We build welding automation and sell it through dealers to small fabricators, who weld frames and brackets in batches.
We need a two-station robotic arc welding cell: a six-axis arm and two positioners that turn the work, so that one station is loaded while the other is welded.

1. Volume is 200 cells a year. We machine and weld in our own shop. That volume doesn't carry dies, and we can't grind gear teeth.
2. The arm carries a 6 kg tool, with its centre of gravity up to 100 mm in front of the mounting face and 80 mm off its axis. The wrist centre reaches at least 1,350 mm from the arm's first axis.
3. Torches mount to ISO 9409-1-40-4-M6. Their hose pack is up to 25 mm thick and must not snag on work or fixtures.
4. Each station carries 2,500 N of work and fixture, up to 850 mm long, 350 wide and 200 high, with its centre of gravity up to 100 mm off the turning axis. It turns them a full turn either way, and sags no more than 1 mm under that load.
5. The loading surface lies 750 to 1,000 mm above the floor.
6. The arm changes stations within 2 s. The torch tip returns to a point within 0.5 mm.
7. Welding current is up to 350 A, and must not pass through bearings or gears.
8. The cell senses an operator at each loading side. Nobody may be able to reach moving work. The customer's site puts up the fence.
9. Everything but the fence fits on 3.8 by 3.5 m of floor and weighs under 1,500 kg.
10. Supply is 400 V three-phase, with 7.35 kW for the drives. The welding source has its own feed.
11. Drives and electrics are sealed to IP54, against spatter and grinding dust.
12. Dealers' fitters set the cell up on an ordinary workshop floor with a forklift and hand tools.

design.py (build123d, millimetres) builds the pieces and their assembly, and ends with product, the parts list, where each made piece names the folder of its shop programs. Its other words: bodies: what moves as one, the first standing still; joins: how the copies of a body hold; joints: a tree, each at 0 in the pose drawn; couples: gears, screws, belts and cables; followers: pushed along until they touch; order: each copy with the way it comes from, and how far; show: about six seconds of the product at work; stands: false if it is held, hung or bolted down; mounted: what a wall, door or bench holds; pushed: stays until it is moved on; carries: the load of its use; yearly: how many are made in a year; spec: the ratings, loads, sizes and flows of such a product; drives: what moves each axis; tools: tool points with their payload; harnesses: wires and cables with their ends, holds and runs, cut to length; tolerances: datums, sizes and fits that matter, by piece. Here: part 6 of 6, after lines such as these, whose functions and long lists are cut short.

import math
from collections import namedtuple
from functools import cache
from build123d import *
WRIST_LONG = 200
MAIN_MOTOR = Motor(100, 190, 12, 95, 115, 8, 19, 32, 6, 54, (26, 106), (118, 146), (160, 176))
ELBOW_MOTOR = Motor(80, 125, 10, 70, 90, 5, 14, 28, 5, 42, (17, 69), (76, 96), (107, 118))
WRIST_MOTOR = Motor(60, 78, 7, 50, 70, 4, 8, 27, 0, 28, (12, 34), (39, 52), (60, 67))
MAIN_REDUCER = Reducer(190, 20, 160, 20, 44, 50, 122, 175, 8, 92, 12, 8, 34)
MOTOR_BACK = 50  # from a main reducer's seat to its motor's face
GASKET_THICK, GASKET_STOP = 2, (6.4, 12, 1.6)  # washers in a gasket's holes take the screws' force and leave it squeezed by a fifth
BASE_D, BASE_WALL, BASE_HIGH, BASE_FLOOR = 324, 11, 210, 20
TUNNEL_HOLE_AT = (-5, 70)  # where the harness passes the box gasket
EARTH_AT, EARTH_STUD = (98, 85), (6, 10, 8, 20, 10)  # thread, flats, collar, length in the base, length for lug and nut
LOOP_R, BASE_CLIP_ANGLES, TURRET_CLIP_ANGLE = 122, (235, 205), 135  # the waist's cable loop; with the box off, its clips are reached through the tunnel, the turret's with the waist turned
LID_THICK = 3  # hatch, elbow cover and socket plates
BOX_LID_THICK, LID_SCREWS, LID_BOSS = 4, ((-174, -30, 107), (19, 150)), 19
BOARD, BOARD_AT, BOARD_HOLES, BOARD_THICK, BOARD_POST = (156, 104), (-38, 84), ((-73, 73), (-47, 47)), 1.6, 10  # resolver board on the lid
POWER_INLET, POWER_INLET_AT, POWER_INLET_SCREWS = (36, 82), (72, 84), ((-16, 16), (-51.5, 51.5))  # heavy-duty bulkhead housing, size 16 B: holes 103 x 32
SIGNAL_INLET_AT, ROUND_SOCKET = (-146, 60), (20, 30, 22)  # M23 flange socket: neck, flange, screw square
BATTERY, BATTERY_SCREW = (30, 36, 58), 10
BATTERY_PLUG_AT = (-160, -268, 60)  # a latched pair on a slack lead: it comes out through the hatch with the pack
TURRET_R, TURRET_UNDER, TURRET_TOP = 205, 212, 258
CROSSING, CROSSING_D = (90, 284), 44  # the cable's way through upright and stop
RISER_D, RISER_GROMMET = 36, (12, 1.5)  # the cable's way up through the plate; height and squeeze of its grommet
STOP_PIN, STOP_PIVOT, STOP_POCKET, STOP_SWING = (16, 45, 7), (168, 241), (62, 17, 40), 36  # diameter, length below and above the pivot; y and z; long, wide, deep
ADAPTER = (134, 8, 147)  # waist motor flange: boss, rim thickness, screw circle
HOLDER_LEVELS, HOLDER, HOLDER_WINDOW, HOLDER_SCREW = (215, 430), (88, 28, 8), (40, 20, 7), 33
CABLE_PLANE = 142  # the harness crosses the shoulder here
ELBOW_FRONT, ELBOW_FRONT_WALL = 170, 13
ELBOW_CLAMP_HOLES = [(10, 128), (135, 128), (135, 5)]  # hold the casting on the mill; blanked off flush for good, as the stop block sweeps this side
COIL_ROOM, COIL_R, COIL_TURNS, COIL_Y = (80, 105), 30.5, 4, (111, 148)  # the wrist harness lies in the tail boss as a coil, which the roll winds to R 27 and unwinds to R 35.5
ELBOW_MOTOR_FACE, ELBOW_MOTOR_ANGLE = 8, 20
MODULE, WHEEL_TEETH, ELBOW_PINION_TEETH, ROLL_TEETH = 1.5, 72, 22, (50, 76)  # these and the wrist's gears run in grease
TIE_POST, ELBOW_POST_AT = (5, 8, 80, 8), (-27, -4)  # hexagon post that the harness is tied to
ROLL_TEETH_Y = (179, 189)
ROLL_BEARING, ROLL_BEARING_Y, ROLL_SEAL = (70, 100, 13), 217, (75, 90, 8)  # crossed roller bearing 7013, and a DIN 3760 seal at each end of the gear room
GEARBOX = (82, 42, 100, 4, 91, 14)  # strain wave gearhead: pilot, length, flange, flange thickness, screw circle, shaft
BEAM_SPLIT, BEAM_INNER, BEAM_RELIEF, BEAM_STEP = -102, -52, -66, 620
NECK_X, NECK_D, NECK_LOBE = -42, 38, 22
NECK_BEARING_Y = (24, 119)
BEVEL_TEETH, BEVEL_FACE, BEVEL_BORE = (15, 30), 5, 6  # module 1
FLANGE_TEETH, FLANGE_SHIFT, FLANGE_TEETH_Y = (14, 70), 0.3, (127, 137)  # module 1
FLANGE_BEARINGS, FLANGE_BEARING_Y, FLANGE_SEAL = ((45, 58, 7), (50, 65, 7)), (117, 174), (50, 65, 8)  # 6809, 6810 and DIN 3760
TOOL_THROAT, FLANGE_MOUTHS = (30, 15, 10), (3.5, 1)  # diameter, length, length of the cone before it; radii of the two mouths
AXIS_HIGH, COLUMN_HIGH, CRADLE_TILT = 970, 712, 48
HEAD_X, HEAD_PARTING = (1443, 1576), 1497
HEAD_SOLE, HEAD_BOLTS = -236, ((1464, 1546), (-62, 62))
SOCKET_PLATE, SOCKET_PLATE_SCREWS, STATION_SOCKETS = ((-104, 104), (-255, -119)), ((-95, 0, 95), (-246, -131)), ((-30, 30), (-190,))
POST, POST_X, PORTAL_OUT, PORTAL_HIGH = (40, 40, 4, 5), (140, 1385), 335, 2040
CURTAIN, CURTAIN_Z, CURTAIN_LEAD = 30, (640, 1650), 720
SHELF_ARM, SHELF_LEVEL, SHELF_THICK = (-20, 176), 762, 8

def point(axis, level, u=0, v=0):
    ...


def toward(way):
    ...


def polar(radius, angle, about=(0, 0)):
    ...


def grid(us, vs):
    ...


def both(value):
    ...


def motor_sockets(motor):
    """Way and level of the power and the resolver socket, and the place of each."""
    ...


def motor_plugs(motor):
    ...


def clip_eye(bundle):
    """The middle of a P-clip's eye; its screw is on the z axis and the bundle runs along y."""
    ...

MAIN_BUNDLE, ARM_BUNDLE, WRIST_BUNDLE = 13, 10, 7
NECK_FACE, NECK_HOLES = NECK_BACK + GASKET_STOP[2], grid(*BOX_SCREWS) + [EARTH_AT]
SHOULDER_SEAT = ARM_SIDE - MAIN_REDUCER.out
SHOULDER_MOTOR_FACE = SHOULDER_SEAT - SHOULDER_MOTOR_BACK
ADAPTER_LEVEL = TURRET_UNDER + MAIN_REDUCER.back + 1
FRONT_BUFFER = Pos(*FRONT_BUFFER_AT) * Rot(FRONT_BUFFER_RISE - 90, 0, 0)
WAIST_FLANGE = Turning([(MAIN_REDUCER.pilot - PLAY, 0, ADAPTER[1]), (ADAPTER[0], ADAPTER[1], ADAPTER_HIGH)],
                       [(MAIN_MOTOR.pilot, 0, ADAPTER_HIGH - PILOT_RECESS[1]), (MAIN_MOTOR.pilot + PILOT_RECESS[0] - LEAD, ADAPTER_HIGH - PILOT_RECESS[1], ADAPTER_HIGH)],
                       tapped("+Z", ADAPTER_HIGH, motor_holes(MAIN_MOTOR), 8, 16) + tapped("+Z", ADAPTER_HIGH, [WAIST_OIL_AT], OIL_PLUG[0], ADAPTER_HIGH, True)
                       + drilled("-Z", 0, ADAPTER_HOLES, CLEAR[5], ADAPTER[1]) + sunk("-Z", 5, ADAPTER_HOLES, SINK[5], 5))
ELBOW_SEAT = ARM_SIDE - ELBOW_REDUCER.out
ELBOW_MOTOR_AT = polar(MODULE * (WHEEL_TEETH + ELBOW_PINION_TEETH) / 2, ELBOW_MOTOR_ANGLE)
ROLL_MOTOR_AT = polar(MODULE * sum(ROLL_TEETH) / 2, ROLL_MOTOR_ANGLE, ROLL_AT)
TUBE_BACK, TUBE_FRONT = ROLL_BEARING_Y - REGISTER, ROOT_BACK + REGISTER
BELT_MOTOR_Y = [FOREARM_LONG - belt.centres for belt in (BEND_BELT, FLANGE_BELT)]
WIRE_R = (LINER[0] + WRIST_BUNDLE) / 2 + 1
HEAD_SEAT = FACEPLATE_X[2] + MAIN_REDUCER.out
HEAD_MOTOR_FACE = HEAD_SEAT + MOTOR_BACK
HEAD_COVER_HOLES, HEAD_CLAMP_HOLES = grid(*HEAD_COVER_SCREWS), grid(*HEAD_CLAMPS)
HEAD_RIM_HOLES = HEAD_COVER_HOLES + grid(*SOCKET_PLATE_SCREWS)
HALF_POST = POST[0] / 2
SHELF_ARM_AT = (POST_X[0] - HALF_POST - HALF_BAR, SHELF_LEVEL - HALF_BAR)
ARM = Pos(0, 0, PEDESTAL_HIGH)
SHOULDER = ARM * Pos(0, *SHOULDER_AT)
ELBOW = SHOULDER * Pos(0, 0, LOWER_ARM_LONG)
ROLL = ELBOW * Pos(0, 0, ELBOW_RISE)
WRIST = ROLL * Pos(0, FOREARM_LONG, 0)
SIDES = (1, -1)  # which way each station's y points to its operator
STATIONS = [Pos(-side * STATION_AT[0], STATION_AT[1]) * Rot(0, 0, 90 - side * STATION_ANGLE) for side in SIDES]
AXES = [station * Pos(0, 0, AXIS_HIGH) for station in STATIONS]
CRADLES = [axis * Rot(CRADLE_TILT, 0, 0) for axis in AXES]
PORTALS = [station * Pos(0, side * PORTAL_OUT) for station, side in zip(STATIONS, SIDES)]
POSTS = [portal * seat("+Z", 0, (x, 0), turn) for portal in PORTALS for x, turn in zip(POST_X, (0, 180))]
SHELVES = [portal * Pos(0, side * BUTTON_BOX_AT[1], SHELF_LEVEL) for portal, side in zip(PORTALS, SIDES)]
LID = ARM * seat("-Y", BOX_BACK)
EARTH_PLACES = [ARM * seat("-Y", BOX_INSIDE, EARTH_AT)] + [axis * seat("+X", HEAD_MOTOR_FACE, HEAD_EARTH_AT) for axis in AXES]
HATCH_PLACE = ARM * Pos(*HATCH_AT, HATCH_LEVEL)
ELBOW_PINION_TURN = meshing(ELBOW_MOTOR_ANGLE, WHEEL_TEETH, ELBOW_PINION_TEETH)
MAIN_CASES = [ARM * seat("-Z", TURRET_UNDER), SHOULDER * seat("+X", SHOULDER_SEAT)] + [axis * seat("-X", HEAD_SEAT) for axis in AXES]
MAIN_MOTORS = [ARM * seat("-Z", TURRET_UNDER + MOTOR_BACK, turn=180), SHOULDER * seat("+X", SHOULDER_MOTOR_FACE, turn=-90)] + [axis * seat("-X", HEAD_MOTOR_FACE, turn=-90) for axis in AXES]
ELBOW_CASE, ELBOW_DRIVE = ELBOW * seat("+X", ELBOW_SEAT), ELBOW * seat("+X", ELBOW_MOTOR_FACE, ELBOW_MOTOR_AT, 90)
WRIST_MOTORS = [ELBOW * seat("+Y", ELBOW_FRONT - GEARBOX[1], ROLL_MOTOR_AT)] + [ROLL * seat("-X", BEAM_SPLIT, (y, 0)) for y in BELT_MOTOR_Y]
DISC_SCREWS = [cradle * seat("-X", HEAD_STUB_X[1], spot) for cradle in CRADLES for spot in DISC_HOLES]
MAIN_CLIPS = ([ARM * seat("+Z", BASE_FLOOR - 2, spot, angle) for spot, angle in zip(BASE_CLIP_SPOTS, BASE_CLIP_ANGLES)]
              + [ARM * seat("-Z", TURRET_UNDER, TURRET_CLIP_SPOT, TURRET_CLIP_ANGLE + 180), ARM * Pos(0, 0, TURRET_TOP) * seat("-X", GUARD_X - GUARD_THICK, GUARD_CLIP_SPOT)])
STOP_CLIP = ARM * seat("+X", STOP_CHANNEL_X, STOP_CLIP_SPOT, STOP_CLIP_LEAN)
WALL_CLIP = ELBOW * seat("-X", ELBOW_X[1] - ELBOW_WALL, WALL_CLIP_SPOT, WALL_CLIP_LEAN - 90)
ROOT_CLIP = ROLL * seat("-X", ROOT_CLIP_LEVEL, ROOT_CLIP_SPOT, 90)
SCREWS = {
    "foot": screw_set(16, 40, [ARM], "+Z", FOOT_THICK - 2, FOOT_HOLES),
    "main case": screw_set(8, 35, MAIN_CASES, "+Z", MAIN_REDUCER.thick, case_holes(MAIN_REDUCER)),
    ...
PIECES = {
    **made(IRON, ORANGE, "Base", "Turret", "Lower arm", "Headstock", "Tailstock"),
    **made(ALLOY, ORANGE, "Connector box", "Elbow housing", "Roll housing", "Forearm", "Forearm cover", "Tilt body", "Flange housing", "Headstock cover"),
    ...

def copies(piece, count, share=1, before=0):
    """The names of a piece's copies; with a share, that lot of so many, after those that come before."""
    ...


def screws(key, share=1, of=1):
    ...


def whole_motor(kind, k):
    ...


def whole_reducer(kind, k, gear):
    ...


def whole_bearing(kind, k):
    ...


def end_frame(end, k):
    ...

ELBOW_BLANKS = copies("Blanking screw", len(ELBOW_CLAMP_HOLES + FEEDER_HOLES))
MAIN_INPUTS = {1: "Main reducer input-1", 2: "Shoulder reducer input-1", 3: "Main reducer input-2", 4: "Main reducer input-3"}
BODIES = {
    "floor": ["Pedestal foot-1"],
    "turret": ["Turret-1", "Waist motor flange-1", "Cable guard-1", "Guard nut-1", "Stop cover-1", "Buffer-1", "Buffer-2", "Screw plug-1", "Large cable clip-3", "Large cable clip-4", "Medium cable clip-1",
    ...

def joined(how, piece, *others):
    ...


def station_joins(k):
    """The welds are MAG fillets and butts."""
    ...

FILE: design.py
JOINS = (joined("weld", "Pedestal tube-1", "Pedestal foot-1", "Pedestal top-1") + joined("weld", "Long duct-1", "Short duct-1") + station_joins(1) + station_joins(2)
         + [join for k in (1, 2) for join in joined("weld", f"Stand rail-{k}", *copies("Stand bearer", 2), *copies("Stand tie", 2), *copies("Stand leg", 3, k), "Stand deck-1")]
         + [join for bar, legs in (("Stand tie-3", (1, 4)), ("Stand tie-4", (3, 6)), ("Long stretcher-1", (1, 2)), ("Short stretcher-1", (2, 3)), ("Short stretcher-2", (5, 6)))
            for join in joined("weld", bar, *[f"Stand leg-{leg}" for leg in legs])]
         + joined("weld", "Stand tie-3", "Stand pad-1", "Stand pad-2") + joined("weld", "Stand tie-4", "Stand pad-3", "Stand pad-4")
         + [[*BODIES[body][:2], "press"] for body in ("centre gear", "roll pinion")]
         + joined("press", *BODIES["tool flange"]) + joined("press", "Neck shaft-1", "Bevel wheel-1") + joined("press", "Cross shaft-1", "Bevel pinion-1")
         + joined("press", "Roll tube-1", "Roll bearing inner ring-1")
         + [[f"Faceplate-{k}", f"Sealing cap-{k}", "press"] for k in (1, 2)] + joined("press", "Turret-1", "Riser grommet-1", "Pivot dowel-1")
         # The small dowels (m6) and the shaft seals are sold oversize, and drawn at their nominal diameter
         + joined("press", "Elbow housing-1", *copies("Large dowel", 2), "Elbow stop pin-1", "Roll seal-2", "Sleeve seal-1") + joined("press", "Tilt body-1", *copies("Small dowel", 2))
         + [[f"Main reducer carrier-{k}", f"Large dowel-{k + 2}", "press"] for k in MAIN_INPUTS] + joined("press", "Elbow reducer carrier-1", "Large dowel-7")
         + joined("press", "Roll tube-1", "Small dowel-3") + joined("press", "Pedestal top-1", *copies("Foot dowel", 2))
         + joined("press", "Seal retainer-1", "Roll seal-1") + joined("press", "Flange housing-1", "Flange seal-1")
         # Retaining compound of medium strength, which a puller parts
         + joined("glue", "Cross shaft-1", "Flange pulley-1", *copies("Small bearing inner ring", 2)) + joined("glue", "Neck shaft-1", *copies("Small bearing inner ring", 2, 2))
         + joined("glue", "Neck sleeve-1", *copies("Small bearing outer ring", 2, 2)) + joined("glue", "Wave generator-1", "Bend pulley-1", "Small bearing outer ring-2") + joined("glue", "Roll housing-1", "Eccentric bush-1")
         + joined("glue", "Flexspline-1", "Small bearing outer ring-1", "Small dowel-4")
         + joined("glue", "Tilt body-1", "Rear flange bearing outer ring-1") + joined("glue", "Flange housing-1", "Front flange bearing outer ring-1"))


def spot_of(frame, *local):
    return [round(v, 4) for v in (frame * Pos(*local)).position]


def way_of(frame, way):
    local = toward(way) if isinstance(way, str) else Vector(way).normalized()
    return [round(v, 9) for v in (frame * Pos(local)).position - frame.position]


def hinge(name, on, moves, frame, way, local=(0, 0, 0), travel=None):
    return {"name": name, "type": "hinge", "on": on, "moves": moves, "at": spot_of(frame, *local), "axis": way_of(frame, way), **({"range": list(travel)} if travel else {})}


def spinner(name, on, frame, way, local):
    return hinge(name, on, name, frame, way, local)


JOINTS = [
    hinge("waist", "floor", "turret", ARM, "+Z", (0, 0, TURRET_UNDER), (-180, 180)),
    hinge("shoulder", "turret", "lower arm", SHOULDER, "-X", (SHOULDER_SEAT, 0, 0), (-90, 150)),
    hinge("elbow", "lower arm", "elbow housing", ELBOW, "-X", (ELBOW_SEAT, 0, 0), (-220, 90)),
    hinge("roll", "elbow housing", "forearm", ROLL, "+Y", (0, ROLL_BEARING_Y, 0), (-200, 200)),
    hinge("bend", "forearm", "tilt body", WRIST, "-X", (BEAM_RELIEF, 0, 0), (-135, 135)),
    hinge("flange", "tilt body", "tool flange", WRIST, "+Y", (0, FLANGE_BEARING_Y[1], 0), (-400, 400)),
    *[hinge(f"station {k}", "floor", f"cradle {k}", AXES[k - 1], "+X", (HEAD_SEAT, 0, 0), (-360 - CRADLE_TILT, 360 - CRADLE_TILT)) for k in (1, 2)],
    {**hinge("stop pin", "turret", "stop pin", ARM, "+Y", (0, *STOP_PIVOT), both(STOP_SWING)), "holds_by": "load"},
    spinner("waist rotor", "turret", ARM, "+Z", (0, 0, TURRET_UNDER + MOTOR_BACK)),
    spinner("shoulder rotor", "turret", SHOULDER, "-X", (SHOULDER_MOTOR_FACE, 0, 0)),
    spinner("centre gear", "elbow housing", ELBOW, "-X", (ELBOW_SEAT, 0, 0)),
    spinner("elbow rotor", "elbow housing", ELBOW, "-X", (ELBOW_MOTOR_FACE, *ELBOW_MOTOR_AT)),
    spinner("roll pinion", "elbow housing", ELBOW, "+Y", point("Y", ELBOW_FRONT, *ROLL_MOTOR_AT)),
    spinner("roll rotor", "elbow housing", ELBOW, "+Y", point("Y", ELBOW_FRONT - GEARBOX[1], *ROLL_MOTOR_AT)),
    spinner("wave generator", "forearm", WRIST, "-X", (BEAM_SPLIT, 0, 0)),
    spinner("bend rotor", "forearm", ROLL, "-X", (BEAM_SPLIT, BELT_MOTOR_Y[0], 0)),
    spinner("neck shaft", "tilt body", WRIST, "+Y", (NECK_X, NECK_BEARING_Y[0], 0)),
    spinner("cross shaft", "tilt body", WRIST, "-X", (BEAM_RELIEF, 0, 0)),
    spinner("flange rotor", "forearm", ROLL, "-X", (BEAM_SPLIT, BELT_MOTOR_Y[1], 0)),
    *[spinner(f"station {k} rotor", "floor", AXES[k - 1], "+X", (HEAD_MOTOR_FACE, 0, 0)) for k in (1, 2)],
]


def couple(follows, drive, follower, driver, **how):
    return {"follows": follows, "drive": drive, "between": [follower, driver], **how}


COUPLES = [
    couple("waist rotor", "waist", MAIN_INPUTS[1], "Main reducer carrier-1", ratio=-121, unit=True),
    couple("shoulder rotor", "shoulder", MAIN_INPUTS[2], "Main reducer carrier-2", ratio=121, unit=True),
    couple("centre gear", "elbow", "Elbow reducer input-1", "Elbow reducer carrier-1", ratio=36.57, unit=True),
    couple("elbow rotor", "centre gear", "Elbow pinion-1", "Centre gear-1", ratio=-WHEEL_TEETH / ELBOW_PINION_TEETH),
    couple("roll pinion", "roll", "Roll pinion-1", "Roll wheel-1", ratio=-ROLL_TEETH[1] / ROLL_TEETH[0]),
    couple("roll rotor", "roll pinion", "Gearbox input-1", "Gearbox output-1", ratio=50, unit=True),
    couple("wave generator", "bend", "Wave generator-1", "Flexspline-1", ratio=-50, unit=True),
    couple("bend rotor", "wave generator", "Bend motor pulley-1", "Bend pulley-1", belt="Bend belt-1"),
    couple("neck shaft", "flange", "Neck shaft-1", "Tool flange-1", ratio=-FLANGE_TEETH[1] / FLANGE_TEETH[0]),
    couple("cross shaft", "neck shaft", "Bevel pinion-1", "Bevel wheel-1", ratio=-BEVEL_TEETH[1] / BEVEL_TEETH[0]),
    couple("flange rotor", "cross shaft", "Flange motor pulley-1", "Flange pulley-1", belt="Flange belt-1"),
    *[couple(f"station {k} rotor", f"station {k}", MAIN_INPUTS[k + 2], f"Main reducer carrier-{k + 2}", ratio=121, unit=True) for k in (1, 2)],
]


def drive(joint, kind, k, rated, peak, speed, **more):
    return {"joint": joint, "by": [f"{kind} motor stator-{k}", f"{kind} motor rotor-{k}"], "rated": rated, "peak": peak, "speed": speed, "brake": True, **more}


DRIVES = [drive("waist", "Main", 1, 490, 1300, 150), drive("shoulder", "Main", 2, 490, 1400, 160), drive("elbow", "Elbow", 1, 240, 640, 170),
          drive("roll", "Wrist", 1, 28, 64, 320), drive("bend", "Wrist", 2, 22, 50, 400), drive("flange", "Wrist", 3, 6, 14, 460, **{"with": "bend"}),
          drive("station 1", "Main", 3, 350, 1000, 180), drive("station 2", "Main", 4, 350, 1000, 180)]


def put(names, way=None, travel=100, frame=Pos()):
    return {"put": [names] if isinstance(names, str) else list(names), **({"from": way_of(frame, way), "travel": travel} if way else {})}


def screw_in(key, share=1, of=1, more=2):
    fixing = SCREWS[key]
    return put(screws(key, share, of), "+Z", fixing.length + more, fixing.places[len(fixing.places) // of * (share - 1)])


def sideways(names, places, lift, middle, only=None):
    """Pieces with no room above them: each comes in from the side that faces away from a middle point, or only along one line."""
    steps = []
    for name, place in zip(names, places):
        along, away = Vector(way_of(place, "+Z")), place.position - Vector(middle)
        aside = Vector(only) * away.dot(Vector(only)) if only else away - along * away.dot(along)
        moves = along * lift, aside.normalized() * 200
        steps.append({"put": [name], "path": [[round(v, 6) for v in move] for move in moves]})
    return steps


def screw_in_sideways(key, share, of, middle, only=None):
    fixing = SCREWS[key]
    return sideways(screws(key, share, of), fixing.places[len(fixing.places) // of * (share - 1):], fixing.length + 2, middle, only)


def built(name, steps, way, travel=100, frame=Pos()):
    """A group that is put together aside, and then fitted."""
    return [{"group": name, "steps": steps}, put("@" + name, way, travel, frame)]


def main_drive(k, reducer_travel, motor_travel):
    """A main reducer with its O-rings from one side, and its motor from the other."""
    case = MAIN_CASES[k - 1]
    steps = [put(whole_reducer("Main", k, MAIN_INPUTS[k])), put(f"Main case O-ring-{k}", "-Z", 100, case), put([f"Output O-ring-{k}", f"Large dowel-{k + 2}"], "+Z", 20, case)]
    return [*built(f"main reducer {k}", steps, "+Z", reducer_travel, case), screw_in("main case", k, 4),
            put(f"Motor O-ring-{k}", "-Z", motor_travel, case), put(whole_motor("Main", k), "-Z", motor_travel, case), screw_in("main motor", k, 4)]


def belt_motor(k, pulley):
    steps = [put(f"Motor plate-{k - 1}"), put(whole_motor("Wrist", k), "+X", 40), screw_in("wrist motor", k, 3), put(pulley, "-X", 30), put(f"Hub screw-{k}", "+Y", 10)]
    return [*built(f"motor {k + 3}", steps, "-X"), screw_in("motor plate", k - 1, 2)]


GASKET_STOPS = copies("Gasket stop", len(NECK_HOLES + grid(*LID_SCREWS)))
# The arm harness is clipped into the open base, and under the turret while that hangs above it; each further link is threaded over it as it comes.
# A cable clip or grommet is listed with its link, and closed round the harness there
ARM_ORDER = [
    put("Pedestal foot-1"), put("Pedestal tube-1", "+Z"), put("Pedestal top-1", "+Z"), put(copies("Foot dowel", 2), "+Z", 30),
    *built("base", [
        put("Base-1"), put(copies("Large cable clip", 2), "+Z", 200), put(screws("clip")[:2], "+Z", 200),
        *built("turret", [put("Turret-1"), put("Waist flange O-ring-1", "-Z"), put("Waist motor flange-1", "-Z"), screw_in("waist flange"), *main_drive(1, 100, 320), screw_in("input gear", 1, 3, 100),
                          put("Large cable clip-3", "-Z"), screw_in("clip", 3, 4), put("Screw plug-4", "+Z", 220), put("Waist stop pin-1", "-Z", 50), put("Pivot dowel-1", "+Y", 65)], "+Z"),
        screw_in("waist output"), put("Screw plug-9", "-Z", 170)], "+Z"),
    *screw_in_sideways("foot", 1, 1, (0, 0, 0)), put("Box gasket-1", "-Y"), put(GASKET_STOPS[:len(NECK_HOLES)], "-Y", 20), put("Connector box-1", "-Y"), screw_in("box"), put("Earth stud-1", "-Y", 30), put("Earth nut-1", "-Y", 20),
    put("Riser grommet-1", "+Z", 20), *built("guard", [put("Cable guard-1"), put("Large cable clip-4", "-X", 40), screw_in("guard clip"), put("Guard nut-1", "+X", 15)], "-X"), screw_in("guard"),
    put("Screw plug-10", "-X", 70), *main_drive(2, 220, 100), screw_in("shoulder input gear", more=100),
    put("Screw plug-1", "+Y", 30), put("Buffer-2", "+Z", 30, FRONT_BUFFER), put("Buffer-1", "+Z", 30), put("Medium cable clip-1", "+X", 40), screw_in("clip", 4, 4),
    put("Lower arm-1", "+X"), screw_in("shoulder output"), put(["Harness holder-1", "Harness guide-1"], "+X", 50), screw_in("holder"),
    put("Elbow stop block-1", "-X", 30), screw_in("stop block"), put("Buffer-3", "+Y", 30), put("Buffer-4", "-Y", 30),
    *built("elbow", [
        put("Elbow housing-1"), put("Tie post-1", "-X", 140), put("Small cable clip-1", "-X", 180), put(screws("wall clip"), "-X", 180),
        put("Screw plug-2", "+Z", 30), put(ELBOW_BLANKS[:len(ELBOW_CLAMP_HOLES)], "+X", 30), put(ELBOW_BLANKS[len(ELBOW_CLAMP_HOLES):], "+Z", 30),
        put([*copies("Large dowel", 2), "Roll seal-2"], "+Y", 20), put(["Sleeve seal-1", "Elbow stop pin-1"], "+X", 60), put(["Screw plug-11", "Screw plug-12"], "-Y", 30),
        *built("reducer 3", [put(whole_reducer("Elbow", 1, "Elbow reducer input-1")), put("Large dowel-7", "+X", 20),  # pressed while the carrier's back is free for the anvil
                             put("Centre gear-1", "-X", 30), put("Elbow case O-ring-1", "-X", 40), put("Output O-ring-5", "+X", 20)], "+X"), screw_in("elbow case"),
        *built("motor 3", [put(whole_motor("Elbow", 1)), put(["Elbow pinion-1", "Elbow motor O-ring-1"], "+X", 40), put("Hub screw-4", (0, *polar(1, ELBOW_PINION_TURN)), 10)], "-X", 170), screw_in("elbow motor"),
        *built("motor 4", [put(["Gearbox case-1", "Gearbox input-1", "Gearbox output-1"]), put(whole_motor("Wrist", 1), "-Y", 40), screw_in("wrist motor", 1, 3), put("Hub screw-1", "-X", 50)], "+Y", 130),
        screw_in("gearbox"), put("Roll pinion-1", "+Y", 30)], "-X"),
    screw_in("elbow output"), put("Sleeve O-ring-1", "+X", 70), put("Cable sleeve-1", "+X", 170), screw_in("sleeve"),
    *built("forearm", [
        put("Roll housing-1"), put(["Screw plug-13", "Screw plug-14", "Outer roll shim-1"], "+Y", 30),
        *built("roll tube", [put("Roll tube-1"), put(whole_bearing("Roll", 1), "-Y", 30), put("Small dowel-3", "+Y", 20)], "+Y", 30),
        put("Seal retainer-1", "+Y", 30), screw_in("retainer"), put("Roll seal-1", "+Y", 30), put("Inner roll shim-1", "-Y", 60), put("Roll wheel-1", "-Y", 60), put("Forearm-1", "+Y", 30), screw_in("roll tube", more=20),
        put("Screw plug-3", "+X", 20), put("Small cable clip-2", "-X", 150), screw_in("root clip", more=140)], "+Y", 40),
    put("Eccentric bush-1", "+Y", 30), screw_in("ear"), screw_in("lobe"),
    put("Liner cap-2", "+Y", 20), screw_in("liner cap", 2, 2), *built("liner", [put("Hose liner-1"), put("Liner cap-1", "-Y", 30)], "-Y", 340), put("Set screw-3", "+X", 20), screw_in("liner cap", 1, 2),
    *built("reducer 5", [put(["Circular spline-1", "Flexspline-1", "Wave generator-1"]), put(whole_bearing("Small", 1), "+X", 20), put(whole_bearing("Small", 2), "-X", 20),
                         put("Bend pulley-1", "-X", 20), put("Cross shaft-1", "-X", 80), put(["Bevel shim-1", "Small dowel-4"], "+X", 20), put("Bevel pinion-1", "+X", 20), put("Flange pulley-1", "-X", 20)], "-X", 60),
    screw_in("bend case"),
    *built("wrist", [
        put("Tilt body-1"), *built("neck", [put("Neck sleeve-1"), put(whole_bearing("Small", 3), "-Y", 20), put(whole_bearing("Small", 4), "+Y", 20)], "+Y", 110), put(copies("Set screw", 2), "-X", 20),
        {"put": ["Bevel shim-2"], "path": [[0, -10, 0], [-45, 0, 0]]}, {"put": ["Bevel wheel-1"], "path": [[0, -6, 0], [-45, 0, 0]]}, put("Neck shaft-1", "+Y", 130), put("Flange shim-1", "+Y", 30),
        *built("flange", [put("Tool flange-1"), put(whole_bearing("Rear flange", 1), "-Y", 20), put(whole_bearing("Front flange", 1), "+Y", 40)], "+Y", 30),
        put(copies("Small dowel", 2), "+Y", 20), put("Flange housing-1", "+Y", 90), screw_in("flange housing"), put("Flange seal-1", "+Y", 20)], "+X", 30),
    screw_in("tilt body"), *belt_motor(2, "Bend motor pulley-1"), *belt_motor(3, "Flange motor pulley-1"),
    {"put": ["Bend belt-1"], "in_place": "wound"}, {"put": ["Flange belt-1"], "in_place": "wound"},  # endless: walked over the pulleys' flanges, then tensioned by the motor plates
    put("Hatch gasket-1", "+Z", 20), put("Lid gasket-1", "-Y", 20), put(GASKET_STOPS[len(NECK_HOLES):], "-Y", 20),
    *built("battery", [put("Battery hatch-1"), put("Backup battery-1", "-Z", 20), screw_in("battery")], "+Z", 70), screw_in("hatch"),
    *built("lid", [put("Box lid-1"), put(["Power socket-1", "Signal socket-1"], "-Y", 30), screw_in("power inlet"), screw_in("signal inlet"),
                   put(copies("Board standoff", 4), "+Y", 20), put("Resolver board-1", "+Y", 20), screw_in("board")], "-Y", 50), screw_in("lid"),
    put("Forearm cover-1", "-X", 50), screw_in("forearm cover"), put("Elbow cover-1", "-X", 30), screw_in("elbow cover"), put("Arm cap-1", "+X", 30), screw_in("arm cap"),
    put("Shoulder hood-1", "+X", 40), screw_in("hood"), put("Stop cover-1", "+X", 10), screw_in("stop cover"),
]


def station_order(k):
    here, cradle, tail, head = STATIONS[k - 1], CRADLES[k - 1], 2 * k - 1, 2 * k

    def column(n, end):
        return [put(f"Column foot-{n}"), put(f"Column-{n}", "+Z"), put(f"{end} column top-{k}", "+Z")]

    def frame(end, out):
        sill, left, right, lintel, *rest = end_frame(end, k)
        return built(f"{end.lower()} frame {k}", [put(sill), *[put(name, out, 50, cradle) for name in ([left, right], lintel, *rest)]], out, 50, cradle)

    return [
        *built(f"head column {k}", column(head, "Head"), "+Z"),
        *built(f"tie beam {k}", [put(f"Tie beam-{k}"), put(f"Beam plate-{tail}", "-X", 30, here), put(f"Beam plate-{head}", "+X", 30, here)], "-X", 30, here), screw_in("tie beam", head, 4),
        *built(f"tail column {k}", column(tail, "Tail"), "-X", 200, here), screw_in("tie beam", tail, 4),
        put(copies("Stock shim", 4, k), "+Z", 20), put(f"Headstock-{k}", "+Z"), *screw_in_sideways("headstock", k, 2, spot_of(here, sum(HEAD_BOLTS[0]) / 2, 0, 0), way_of(here, "+X")),
        put([*copies("Screw plug", 2, k + 2), f"Earth stud-{k + 1}"], "+X", 100, here), put(f"Earth nut-{k + 1}", "+X", 100, here),
        put(copies("Blanking screw", len(HEAD_CLAMP_HOLES), k, len(ELBOW_BLANKS)), "-X", 60, here),
        *main_drive(k + 2, 100, 120), screw_in("input gear", k + 1, 3, 100), put(f"Faceplate-{k}", "-X", 30, here), screw_in("faceplate", k, 2),
        put([f"Sealing cap-{k}", f"Insulating ring-{k}"], "-X", 30, here), put(f"Insulating disc-{k}", "-X", 30, here),
        put(f"Headstock gasket-{k}", "+X", 140, here), put(copies("Gasket stop", len(HEAD_RIM_HOLES), k, len(GASKET_STOPS)), "+X", 20, here),
        *built(f"socket plate {k}", [put(f"Socket plate-{k}"), put([f"Signal socket-{k + 1}", f"Round socket-{k}"], "+X", 20, here), screw_in("station socket", k, 2)], "+X", 30, here),
        screw_in("socket plate", k, 2), put(f"Headstock cover-{k}", "+X", 140, here), screw_in("head cover", k, 2), put(f"Screw plug-{k + 14}", "-Y", 20, here),
        *built(f"cradle {k}", [put(copies("Cradle rail", 2, k)), put(copies("Cross bar", 2, k), "+Z", 50, cradle), put(f"Cradle deck-{k}", "+Z", 30, cradle),
                               *frame("Tail", "-X"), *frame("Head", "+X"), put([f"Locating pin-{k}", f"Diamond pin-{k}"], "+Z", 30, cradle)], "-X", 30, here),
        *[step for piece in ("Insulating sleeve", "Disc washer") for step in sideways(copies(piece, 6, k), DISC_SCREWS[6 * k - 6:], 20, cradle.position)],
        *screw_in_sideways("head disc", k, 2, cradle.position),
        *built(f"tailstock {k}", [put(f"Tailstock-{k}"), put(f"Insulating bush-{k}", "+X", 50, here), put(f"Torque pin-{k}", "-X", 30, here), put(f"Grease nipple-{k}", "+Z", 20),
                                  put(whole_bearing("Tail", k), "+X", 40, here), put(f"Bearing cap-{k}", "+X", 20, here), screw_in("bearing cap", k, 2),
                                  put(f"Tail spindle-{k}", "+X", 200, here), put([f"Earth coupling case-{k}", f"Earth coupling ring-{k}"], "-X", 50, here),
                                  screw_in("coupling ring", k, 2, 20), put(f"Grease cap-{k}", "-Y", 30, here)], "-X", 30, here), *screw_in_sideways("tail disc", k, 2, cradle.position), screw_in("tailstock", k, 2),
        *built(f"tooling {k}", [put(f"Tooling plate-{k}"), put(copies("Rib", 2, k), "+Z", 20, cradle)], "+Z", 30, cradle), screw_in("tooling plate", k, 2),
        *built(f"portal {k}", [put(f"Portal beam-{k}"), put(f"Tail post-{k}", "-X", 30, here), put(f"Head post-{k}", "+X", 30, here), put(copies("Portal foot", 2, k), "-Z", 20),
                               put(copies("Post cap", 2, k), "+Z", 20), put(copies("Gusset", 2, k), "+Y", 30, here), put(("Left", "Right")[k - 1] + " shelf arm-1", "-X", 30, here),
                               put(f"Shelf-{k}", "+Z", 20)], "+Z", 30),
        *[step for n in (tail, head) for step in (put(f"Light curtain-{n}", "+X", 30, POSTS[n - 1]), screw_in("curtain", n, 4))],
        put(f"Button box-{k}", "+Z", 30), screw_in("button box", k, 2),
    ]

CABINET = [f"Controller {part}-1" for part in ("cabinet", "door", "handle", "panel", "lamp", "stop button")] + copies("Controller button", 4) + copies("Controller lifting rail", 2) + copies("Controller skid", 2)
SUPPLY_ORDER = [
    *built("duct", [put("Long duct-1"), put("Short duct-1", "-X", 30)], "+Z", 30),
    *built("stand", [put(copies("Stand rail", 2)), put(copies("Stand bearer", 2) + copies("Stand tie", 2), "+Z", 40), put(copies("Stand leg", 6), "-Z", 30),
                     put(["Stand tie-3", "Stand tie-4"], "-Z", 40), put(["Long stretcher-1", *copies("Short stretcher", 2)], "-Z", 40), put(copies("Stand pad", 4), "-Z", 20),
                     put("Stand deck-1", "+Z", 20), put(copies("Foot lock nut", 4), "-Z", 20), put(copies("Levelling foot", 4), "-Z", 40)], "+Z"),
    put(CABINET, "+Z"), screw_in("skid"), put(["Welding source-1", "Welding source panel-1"], "+Z"), screw_in("welding source"),
]


# ======== Wiring
# Rails, all from the control cabinet (400 V three-phase, fused 25 A), whose floor cables plug into the sockets:
#   motor phases U, V, W and PE: one servo drive for each axis, behind a pair of contactors for the arm and one for each station; 3.5 A (peak 10) on axes 1, 2, 7 and 8, 2 A (6) on 3, 0.8 A (2.4) on 4 to 6
#   brakes: 24 V, one switched output for each axis, 0.7 A at most
#   resolver board: 24 V, 0.25 A, through the round socket with its RS-485 link; it makes 12 V and 3.3 V. Without them the 7.2 V battery pulses the resolvers and counts turns, on 0.13 mA
# The resolvers of axes 1 to 6 go to J1 to J6 of that board; those of the stations go through their own sockets to the cabinet.
# Each screen has a pin of its own, and is earthed at the board or in the cabinet. Protective earth comes in on each power socket's leading contact, which also bonds its shell and plate.
# Light curtains and stop buttons (24 V, two channels each) go through the posts and the floor to the cabinet's safety inputs. A stop button drops all contactors and brakes.
# A broken curtain drops those of its own station; it stops the arm too unless the safe axis monitoring finds the waist in the other station's sector. So one station is loaded while the other welds.
# The curtains stand only 60 mm from the cradles' sweep: they keep a station from starting while someone reaches in, and cannot stop a turning cradle in time.
# So a station must not run without the site's fence and an access guard for each loading bay, down to the floor and at the distance of ISO 13855, on the same safety inputs.
# Fence, access guards, floor cables, torch, hose pack and wire feeder are fitted on site and not drawn. The hose goes through the liner and the hollow flange; the weld current comes back
# through tooling plate, cradle and tail spindle, whose mating faces are bare, to the earth coupling's stud

RESOLVER_PLUG_PITCH = 20
LINK_NETS = ["+24V", "GND", "RS485_A", "RS485_B", "SCREEN"]
COLOURS = ["white", "brown", "green", "yellow", "grey", "pink"]
M8_COLOURS = ["brown", "white", "blue", "black"]
CURTAIN_NETS = (["+24V", "OSSD_B", "GND", "OSSD_A"], ["+24V", "RANGE", "GND", "TEST"])  # the receiver on the head post, the sender on the tail post
MOTORS = dict(enumerate([(MAIN_MOTOR, place) for place in MAIN_MOTORS[:2]] + [(ELBOW_MOTOR, ELBOW_DRIVE)] + [(WRIST_MOTOR, place) for place in WRIST_MOTORS]
                        + [(MAIN_MOTOR, place) for place in MAIN_MOTORS[2:]], 1))
MOTOR_WIRES = {MAIN_MOTOR: ("AWG18", 3.5, "AWG22"), ELBOW_MOTOR: ("AWG20", 2, "AWG24"), WRIST_MOTOR: ("AWG24", 0.8, "AWG24")}  # phases, their amps, brake
M23_POWER_PINS, M12_POWER_PINS = (1, 2, 6, 3, 4, 5), (1, 2, 3, 6, 4, 5)  # of U, V, W, PE and the brake: the leading earth contact is the third of an M23 insert, and the last of an M-coded M12
WRIST_PLUGS = {"wrist power": ("Micro-Fit 2x6", (-25, -25, 75)), "signal 5": ("JST SM 7", (-25, -25, 93)), "signal 6": ("JST SM 7", (-25, -25, 107))}


def resolver_nets(axis):
    return [f"EXC{(axis + 2) // 3}", "GND", f"SIN{axis}", f"SIN{axis}_RETURN", f"COS{axis}", f"COS{axis}_RETURN", "SCREEN"]


def end(frame, at, out, **how):
    return {"at": spot_of(frame, *at), "out": way_of(frame, out), **how}


def earth_lug(k, out):
    # The nut is drawn on the stud's collar, without room for the lug that it clamps
    place = EARTH_PLACES[k - 1]
    return end(place, (0, 0, EARTH_STUD[2]), out, on=f"Earth stud-{k}", by="ring M6", row=way_of(place, "+Z"))


def hold(frame, at, along, **how):
    return {"at": spot_of(frame, *at), "along": way_of(frame, along), **how}


def clipped(place, bundle, clip):
    return hold(place, clip_eye(bundle), "+Y", by=clip)


def via(frame, *points):
    return [spot_of(frame, *at) for at in points]


def braided(*run):
    return {"via": list(run), "cover": "braid"}


def sleeved(*run):
    """Outside the castings: a closed sleeve of silicone on glass fibre, against touch and spatter."""
    return {"via": list(run), "cover": "sleeve"}


def motor_ends(axis):
    motor, place = MOTORS[axis]
    way, level, spots = motor_sockets(motor)
    case = DRIVES[axis - 1]["by"][0].replace("stator", "case")
    lie = {"exit": way_of(place, "+X"), "row": way_of(place, "+Y")} if axis < 3 else {"row": way_of(place, point(way, 0, 1, 0))}
    return {f"{kind} {axis}": end(place, point(way, level, *spot), way, on=case, by=plug, keyed="numbered sleeves", **lie)
            for kind, plug, spot in zip(("motor", "resolver"), motor_plugs(motor), spots)}


def motor_wires(axis, sources, sinks=None):
    """Between two lists of pins in the order U, V, W, PE, brake and its return; without a second, to the motor."""
    size, amps, brake = MOTOR_WIRES[MOTORS[axis][0]]
    leads = [(f"{phase}{axis}", f"{size} PTFE 600 V {colour}", amps) for phase, colour in zip("UVW", ("brown", "black", "grey"))]
    leads += [("PE", f"{size} PTFE 600 V green-yellow", 0), (f"BRAKE{axis}", f"{brake} PTFE 600 V red", 0.7), ("BRAKE_0V", f"{brake} PTFE 600 V blue", 0.7)]
    sinks = sinks or pins(f"motor {axis}", M12_POWER_PINS if MOTORS[axis][0] == MAIN_MOTOR else range(1, 7))
    return [[net, source, sink, wire, load] for source, sink, (net, wire, load) in zip(sources, sinks, leads)]


def pins(plug, numbers):
    return [f"{plug}.{number}" for number in numbers]


def inlet_pins(axis):
    """Five contacts of the power socket, and the splice of the earth wires."""
    live = pins("power", range(5 * axis - 4, 5 * axis + 1))
    return [*live[:3], "earths.1", *live[3:]]


def wrist_pins(axis):
    return pins("wrist power", range(6 * axis - 29, 6 * axis - 23))


def wrist_plugs(mate, out):
    """One side of the plug pairs behind the elbow cover."""
    return {name: end(ELBOW, at, out, by=plug, mates=f"{mate}.{name}", body="elbow housing", keyed="numbered sleeves", row=[0, 1, 0]) for name, (plug, at) in WRIST_PLUGS.items()}


def cable(kind, d, start, stop, nets, amps, colours=COLOURS):
    cores = [[net, str(k + 1), str(k + 1), *(("screen", 0) if net == "SCREEN" else (colours[k], amps))] for k, net in enumerate(nets)]
    return {"kind": kind, "d": d, "from": start, "to": stop, "cores": cores}


def resolver_cable(axis, start, stop=None):
    return cable("6x0.08 screened twisted-pair robot cable", 3.2, start, stop or f"resolver {axis}", resolver_nets(axis), 0.03)


def waist_loop():
    """Clockwise along the base's floor, up in a half circle, and back under the turret."""
    low, high, turn = BASE_FLOOR + MAIN_BUNDLE, TURRET_UNDER - MAIN_BUNDLE, 28
    reach = math.degrees((high - low) / 2 / LOOP_R)
    bend = [(turn - reach * math.sin(a), (low + high) / 2 - (high - low) / 2 * math.cos(a)) for a in (k * math.pi / 4 for k in range(5))]
    return via(ARM, *[(*polar(LOOP_R, angle), z) for angle, z in [(180, low), (150, low), (115, low), (80, low), *bend, (75, high), (105, high)]])


def roll_coil():
    """Up through the slot, round the liner, and at last into the groove beside it. It is coiled in the open room, and threaded through the roll tube as the forearm comes on."""
    steps, (start, stop) = 12 * COIL_TURNS, COIL_Y
    turns = [(COIL_R, 30 * k - 40, start + (stop - start) * k / steps) for k in range(steps - 1)]
    turns += [(COIL_R - 1.5, -55, stop + 2), (WIRE_R + 1.5, -15, stop + 15), (WIRE_R, 0, ROLL_TEETH_Y[0] + 5), (WIRE_R, 0, TUBE_FRONT)]
    return via(ROLL, (18, start + 2, -45), *[point("Y", y, *polar(r, angle)) for r, angle, y in turns])


def flange_motor_way(side):
    return via(ROLL, (32, 315, side * 8), (32, 318, side * 30), (8, 300, side * 28))


def battery_pair(start, length, stop):
    return {"runs": [{"via": [start, length, stop], "cover": "twisted"}],
            "wires": [[net, f"{start}.{pin}", f"{stop}.{pin}", f"AWG24 {colour}", 0.02] for pin, net, colour in ((1, "VBAT", "red"), (2, "GND", "black"))]}


SHOULDER_MOTOR_WAY, ELBOW_MOTOR_WAY = via(ARM, (-116, 35, 360), (-150, 95, 310)), via(ELBOW, (-95, 25, 115))
ARM_HARNESS = {
    "name": "Arm", "after": "Large cable clip-2",
    "ends": {"power": end(LID, (*POWER_INLET_AT, BOX_LID_THICK - 14), "-Z", on="Box lid-1", drawn="Power socket-1", by="heavy-duty 40", amps=10),
             "earths": {**hold(ARM, (40, -265, 115), (0, 1, 0.3)), "by": "splice"}, "earth": earth_lug(1, (-0.6, 0.8, 0)),
             **{f"board {axis}": {"board": "Resolver board-1", "ref": f"J{axis}", "keyed": "numbered sleeves"} for axis in range(1, 7)},
             **{name: plug for axis in range(1, 5) for name, plug in motor_ends(axis).items()}, **wrist_plugs("Wrist", "-X")},
    "holds": {"fork": hold(ARM, (25, -250, 60), (-0.4, 1, 0)), "signals": hold(ARM, (BOARD_AT[0], -255, 100), (0.2, 1, -0.3)), "tunnel": hold(ARM, point("Y", NECK_FACE - GASKET_THICK / 2, *TUNNEL_HOLE_AT), "+Y", by="Box gasket-1"),
              "riser": hold(ARM, (-LOOP_R, 0, TURRET_TOP - RISER_GROMMET[0] / 2), "+Z", by="Riser grommet-1"),
              **{f"clip {k}": clipped(place, MAIN_BUNDLE, f"Large cable clip-{k}") for k, place in enumerate(MAIN_CLIPS, 1)},
              "stop": clipped(STOP_CLIP, ARM_BUNDLE, "Medium cable clip-1"), "holder": hold(SHOULDER, (CABLE_PLANE, 0, HOLDER_LEVELS[0]), "+Z", tie="Harness holder-1"),
              "elbow post": hold(ELBOW, (-68, ELBOW_POST_AT[0] + ARM_BUNDLE, ELBOW_POST_AT[1]), "-X", tie="Tie post-1"), "elbow": hold(ELBOW, (-102, -20, 50), (0.1, 0, 1))},
    "runs": [*[[f"board {axis}", length, "signals"] for axis, length in enumerate((115, 105, 100, 100, 105, 115), 1)], braided("signals", 98, "tunnel"), braided("power", 150, "fork", 85, "tunnel"),
             ["fork", 80, "earths", 105, "earth"],
             braided("tunnel", 120, "clip 1", 65, "clip 2", 880, *waist_loop(), "clip 3", 160, *via(ARM, (-116, 35, 182), (-LOOP_R, 0, 230)), "riser"), sleeved("riser", 62, "clip 4"),
             sleeved("clip 4", 125, "motor 1"), ["clip 4", 130, "resolver 1"],
             sleeved("clip 4", 260, *SHOULDER_MOTOR_WAY, "motor 2"), ["clip 4", 285, *SHOULDER_MOTOR_WAY, "resolver 2"],
             sleeved("clip 4", 420, *via(ARM, (-100, 40, 362), (-80, 82, 320), (-20, *CROSSING), (100, *CROSSING)), "stop", 360, *via(SHOULDER, (CABLE_PLANE, -5, 0)), "holder"),
             # Loose, greased wires, free to turn in the guide, and tied to the post with the elbow at the middle of its range
             ["holder", 595, *via(SHOULDER, (CABLE_PLANE, 0, HOLDER_LEVELS[1])), *via(ELBOW, (148, 0, -45), (110, 0, 0), (10, 0, 0)), "elbow post", 75, "elbow"],
             braided("elbow", 170, *ELBOW_MOTOR_WAY, "motor 3"), ["elbow", 150, *ELBOW_MOTOR_WAY, "resolver 3"], braided("elbow", 140, "motor 4"), ["elbow", 115, "resolver 4"],
             *[["elbow", length, plug] for plug, length in zip(WRIST_PLUGS, (80, 85, 95))]],
    "wires": [wire for axis in range(1, 7) for wire in motor_wires(axis, inlet_pins(axis), wrist_pins(axis) if axis > 4 else None)]
             + [["PE", "earths.1", terminal, "2.5 mm2 flex 600 V green-yellow", 0] for terminal in ("power.PE", "earth.1")],
    "cables": [resolver_cable(axis, f"board {axis}", f"signal {axis}" if axis > 4 else None) for axis in range(1, 7)],
}
WRIST_HARNESS = {
    "name": "Wrist", "after": "@forearm",
    "ends": {**wrist_plugs("Arm", "+X"), **motor_ends(5), **motor_ends(6)},
    "holds": {"wall": clipped(WALL_CLIP, WRIST_BUNDLE, "Small cable clip-1"), "root": clipped(ROOT_CLIP, WRIST_BUNDLE, "Small cable clip-2")},
    "runs": [*[[plug, 170, "wall"] for plug in WRIST_PLUGS], braided("wall", 1000, *roll_coil(), "root"),
             braided("root", 135, *via(ROLL, (24, 340, 22)), "motor 5"), ["root", 135, *via(ROLL, (24, 340, -22)), "resolver 5"],
             braided("root", 130, *flange_motor_way(1), "motor 6"), ["root", 155, *flange_motor_way(-1), "resolver 6"]],
    "wires": [wire for axis in (5, 6) for wire in motor_wires(axis, wrist_pins(axis))],
    "cables": [resolver_cable(axis, f"signal {axis}") for axis in (5, 6)],
}
BOX_HARNESSES = [
    {"name": "Link", "after": "Resolver board-1",
     "ends": {"socket": end(LID, (*SIGNAL_INLET_AT, BOX_LID_THICK - 8), "-Z", on="Box lid-1", drawn="Signal socket-1", by="M23 12"), "board": {"board": "Resolver board-1", "ref": "J7"}},
     "runs": [["socket", 130, *via(ARM, (-123, -295, 55)), "board"]], "cables": [cable("4x0.14 screened twisted-pair cable", 3.6, "socket", "board", LINK_NETS, 0.25)]},
    {"name": "Battery", "after": "@battery",
     "ends": {"pack": end(HATCH_PLACE, (0, 0, -BATTERY[2]), "-Z", on="Backup battery-1", by="lead"), "plug": end(ARM, BATTERY_PLUG_AT, "+Y", by="JST SM 2", mates="Battery lead.plug", row=[1, 0, 0])},
     **battery_pair("pack", 65, "plug")},
    {"name": "Battery lead", "after": "Resolver board-1",
     "ends": {"plug": end(ARM, BATTERY_PLUG_AT, "-Y", by="JST SM 2", mates="Battery.plug", row=[1, 0, 0]), "board": {"board": "Resolver board-1", "ref": "J8"}},
     **battery_pair("plug", 220, "board")},
]


def station_harnesses(k):
    axis, here, (power, signal) = k + 6, AXES[k - 1], motor_ends(k + 6).items()
    sockets = [end(here, (HEAD_X[1] + LID_THICK - 8, *spot), "-X", on=f"Socket plate-{k}", drawn=piece, by=insert)
               for spot, piece, insert in zip(grid(*STATION_SOCKETS), (f"Signal socket-{k + 1}", f"Round socket-{k}"), ("M23 12", "M23 6"))]
    foot = lambda n, y: end(POSTS[n - 1], (0, y, 2), "+Z", by="open")
    box_lead = end(SHELVES[k - 1], (SHELF_ARM_AT[0], 0, SHELF_THICK), "-Z", on=f"Button box-{k}", by="M8 6", exit=way_of(here, (0, -SIDES[k - 1], 0)))
    box_way = via(PORTALS[k - 1], *[(SHELF_ARM_AT[0], SIDES[k - 1] * y, SHELF_ARM_AT[1]) for y in (115, 30)], (POST_X[0] - HALF_POST, 0, SHELF_ARM_AT[1]), (POST_X[0] - 4, 6, CURTAIN_LEAD))
    return [{"name": f"Station {k} power", "after": f"Main motor case-{k + 2}", "ends": dict([("socket", sockets[1]), power, ("earth", earth_lug(k + 1, "+Y"))]),
             "runs": [braided("socket", 190, *via(here, (HEAD_X[1] - 40, STATION_SOCKETS[0][1], -125)), power[0]), ["socket", 110, "earth"]],
             "wires": motor_wires(axis, pins("socket", M23_POWER_PINS)) + [["PE", f"socket.{M23_POWER_PINS[3]}", "earth.1", "AWG18 PTFE 600 V green-yellow", 0]]},  # both earth wires share one 2.5 mm2 crimp contact
            {"name": f"Station {k} resolver", "after": f"Main motor case-{k + 2}", "ends": dict([("socket", sockets[0]), signal]),
             "runs": [["socket", 180, *via(here, (HEAD_X[1] - 30, STATION_SOCKETS[0][0], -125)), signal[0]]], "cables": [resolver_cable(axis, "socket")]},
            {"name": f"Station {k} buttons", "after": f"@portal {k}", "ends": {"box": box_lead, "floor": foot(2 * k - 1, 5)}, "runs": [["box", 915, *box_way, "floor"]],
             "cables": [cable("6x0.14 control cable", 4, "box", "floor", ["+24V", "TEST", "STOP_A", "STOP_B", "START", "RESET"], 0.05)]},
            *[{"name": f"Light curtain {n}", "after": f"@portal {k}",
               "ends": {"bar": end(POSTS[n - 1], (HALF_POST, 0, CURTAIN_LEAD), "-X", on=f"Light curtain-{n}", by="M8 4", exit=[0, 0, -1]), "floor": foot(n, -5)},
               "runs": [["bar", 715, "floor"]],
               "cables": [cable("4x0.25 control cable", 4.2, "bar", "floor", CURTAIN_NETS[n % 2], 0.3, M8_COLOURS)]} for n in (2 * k - 1, 2 * k)]]


product = {
    "name": "Two-station robotic arc welding cell: six-axis robot arm with two positioners",
    "yearly": 200,
    "pieces": PIECES,
    "bodies": BODIES,
    "joins": JOINS,
    "joints": JOINTS,  # the ranges are the controller's; the stops of waist, shoulder and elbow lie 2 to 3 degrees beyond them
    "followers": [{"joint": "stop pin", "between": ["Waist stop pin-1", "Base-1"], "pushed": True}],
    "couples": COUPLES,
    "drives": DRIVES,
    # Load diagram: 6 kg with its centre of gravity up to 100 mm in front of the flange, which asks 21 N m of the bend axis, and up to 80 mm off its axis
    "tools": [{"on": "Tool flange-1", "at": spot_of(WRIST, 0, WRIST_LONG, 0), "payload_kg": 6}],
    "carries": [{"on": [f"Tooling plate-{k}"], "newtons": 2500} for k in (1, 2)],  # work and fixture
    "harnesses": [ARM_HARNESS, WRIST_HARNESS, *BOX_HARNESSES, *station_harnesses(1), *station_harnesses(2)],
    "order": ARM_ORDER + station_order(1) + station_order(2) + SUPPLY_ORDER,
    "show": [
        {"move": {"waist": 42, "shoulder": 22, "elbow": 5, "bend": 63, "station 1": -CRADLE_TILT, "station 2": -30}, "seconds": 1.3},
        {"move": {"waist": 57, "shoulder": 25, "elbow": 1, "roll": 25, "flange": 200, "station 1": -25}, "seconds": 1.3},
        {"move": {"waist": 0, "shoulder": -20, "elbow": -10, "roll": 0, "bend": 20, "flange": 0, "station 2": -CRADLE_TILT}, "seconds": 0.9},
        {"move": {"waist": -42, "shoulder": 22, "elbow": 5, "bend": 63, "station 1": -96}, "seconds": 0.9},
        {"move": {"waist": -57, "shoulder": 25, "elbow": 1, "roll": -25, "flange": -210, "station 2": -70}, "seconds": 1.3},
        {"move": {"waist": 0, "shoulder": 0, "elbow": 0, "roll": 0, "bend": 0, "flange": 0, "station 1": 0, "station 2": 0}, "seconds": 1.2},
    ],
    "tolerances": {"Turret": {"features": [{"at": [0, MAIN_REDUCER.pilot / 2, ADAPTER_LEVEL], "size": "H7"}]},
                   "Waist motor flange": {"features": [{"at": [*polar(WAIST_FLANGE.outside[0][0] / 2, 45), ADAPTER[1] / 2], "size": "h7"}]},
                   # The throat seats the loose centring ring, 30 outside and 25 inside, that comes in the box for tools centred in the standard's inner bore
                   "Tool flange": {"features": [{"at": [*polar(TOOL_THROAT[0] / 2, 45), WRIST_LONG - TOOL_THROAT[1] / 2], "size": "H7"}]}},
    "stands": False,
    "mounted": ["Pedestal foot-1", "Long duct-1", *copies("Column foot", 4), *copies("Portal foot", 4), *copies("Levelling foot", 4)],
    # The mass is an estimate: arm 170 kg, two positioners of 250, controller 150, and the rest as drawn. The watts are those of the eight servos; the welding source has its own mains feed.
    # IP54 is that of the gear rooms, the connector box and the motors' cases and shafts; the plugs inside elbow and forearm aren't sealed yet, and the links' cable ways and the hose passage are open
    "spec": {"grams": 1200000, "volts": 400, "watts": 7350, "ip": 54, "mates": [["Tool flange-1", "PCD 40"]]},
}
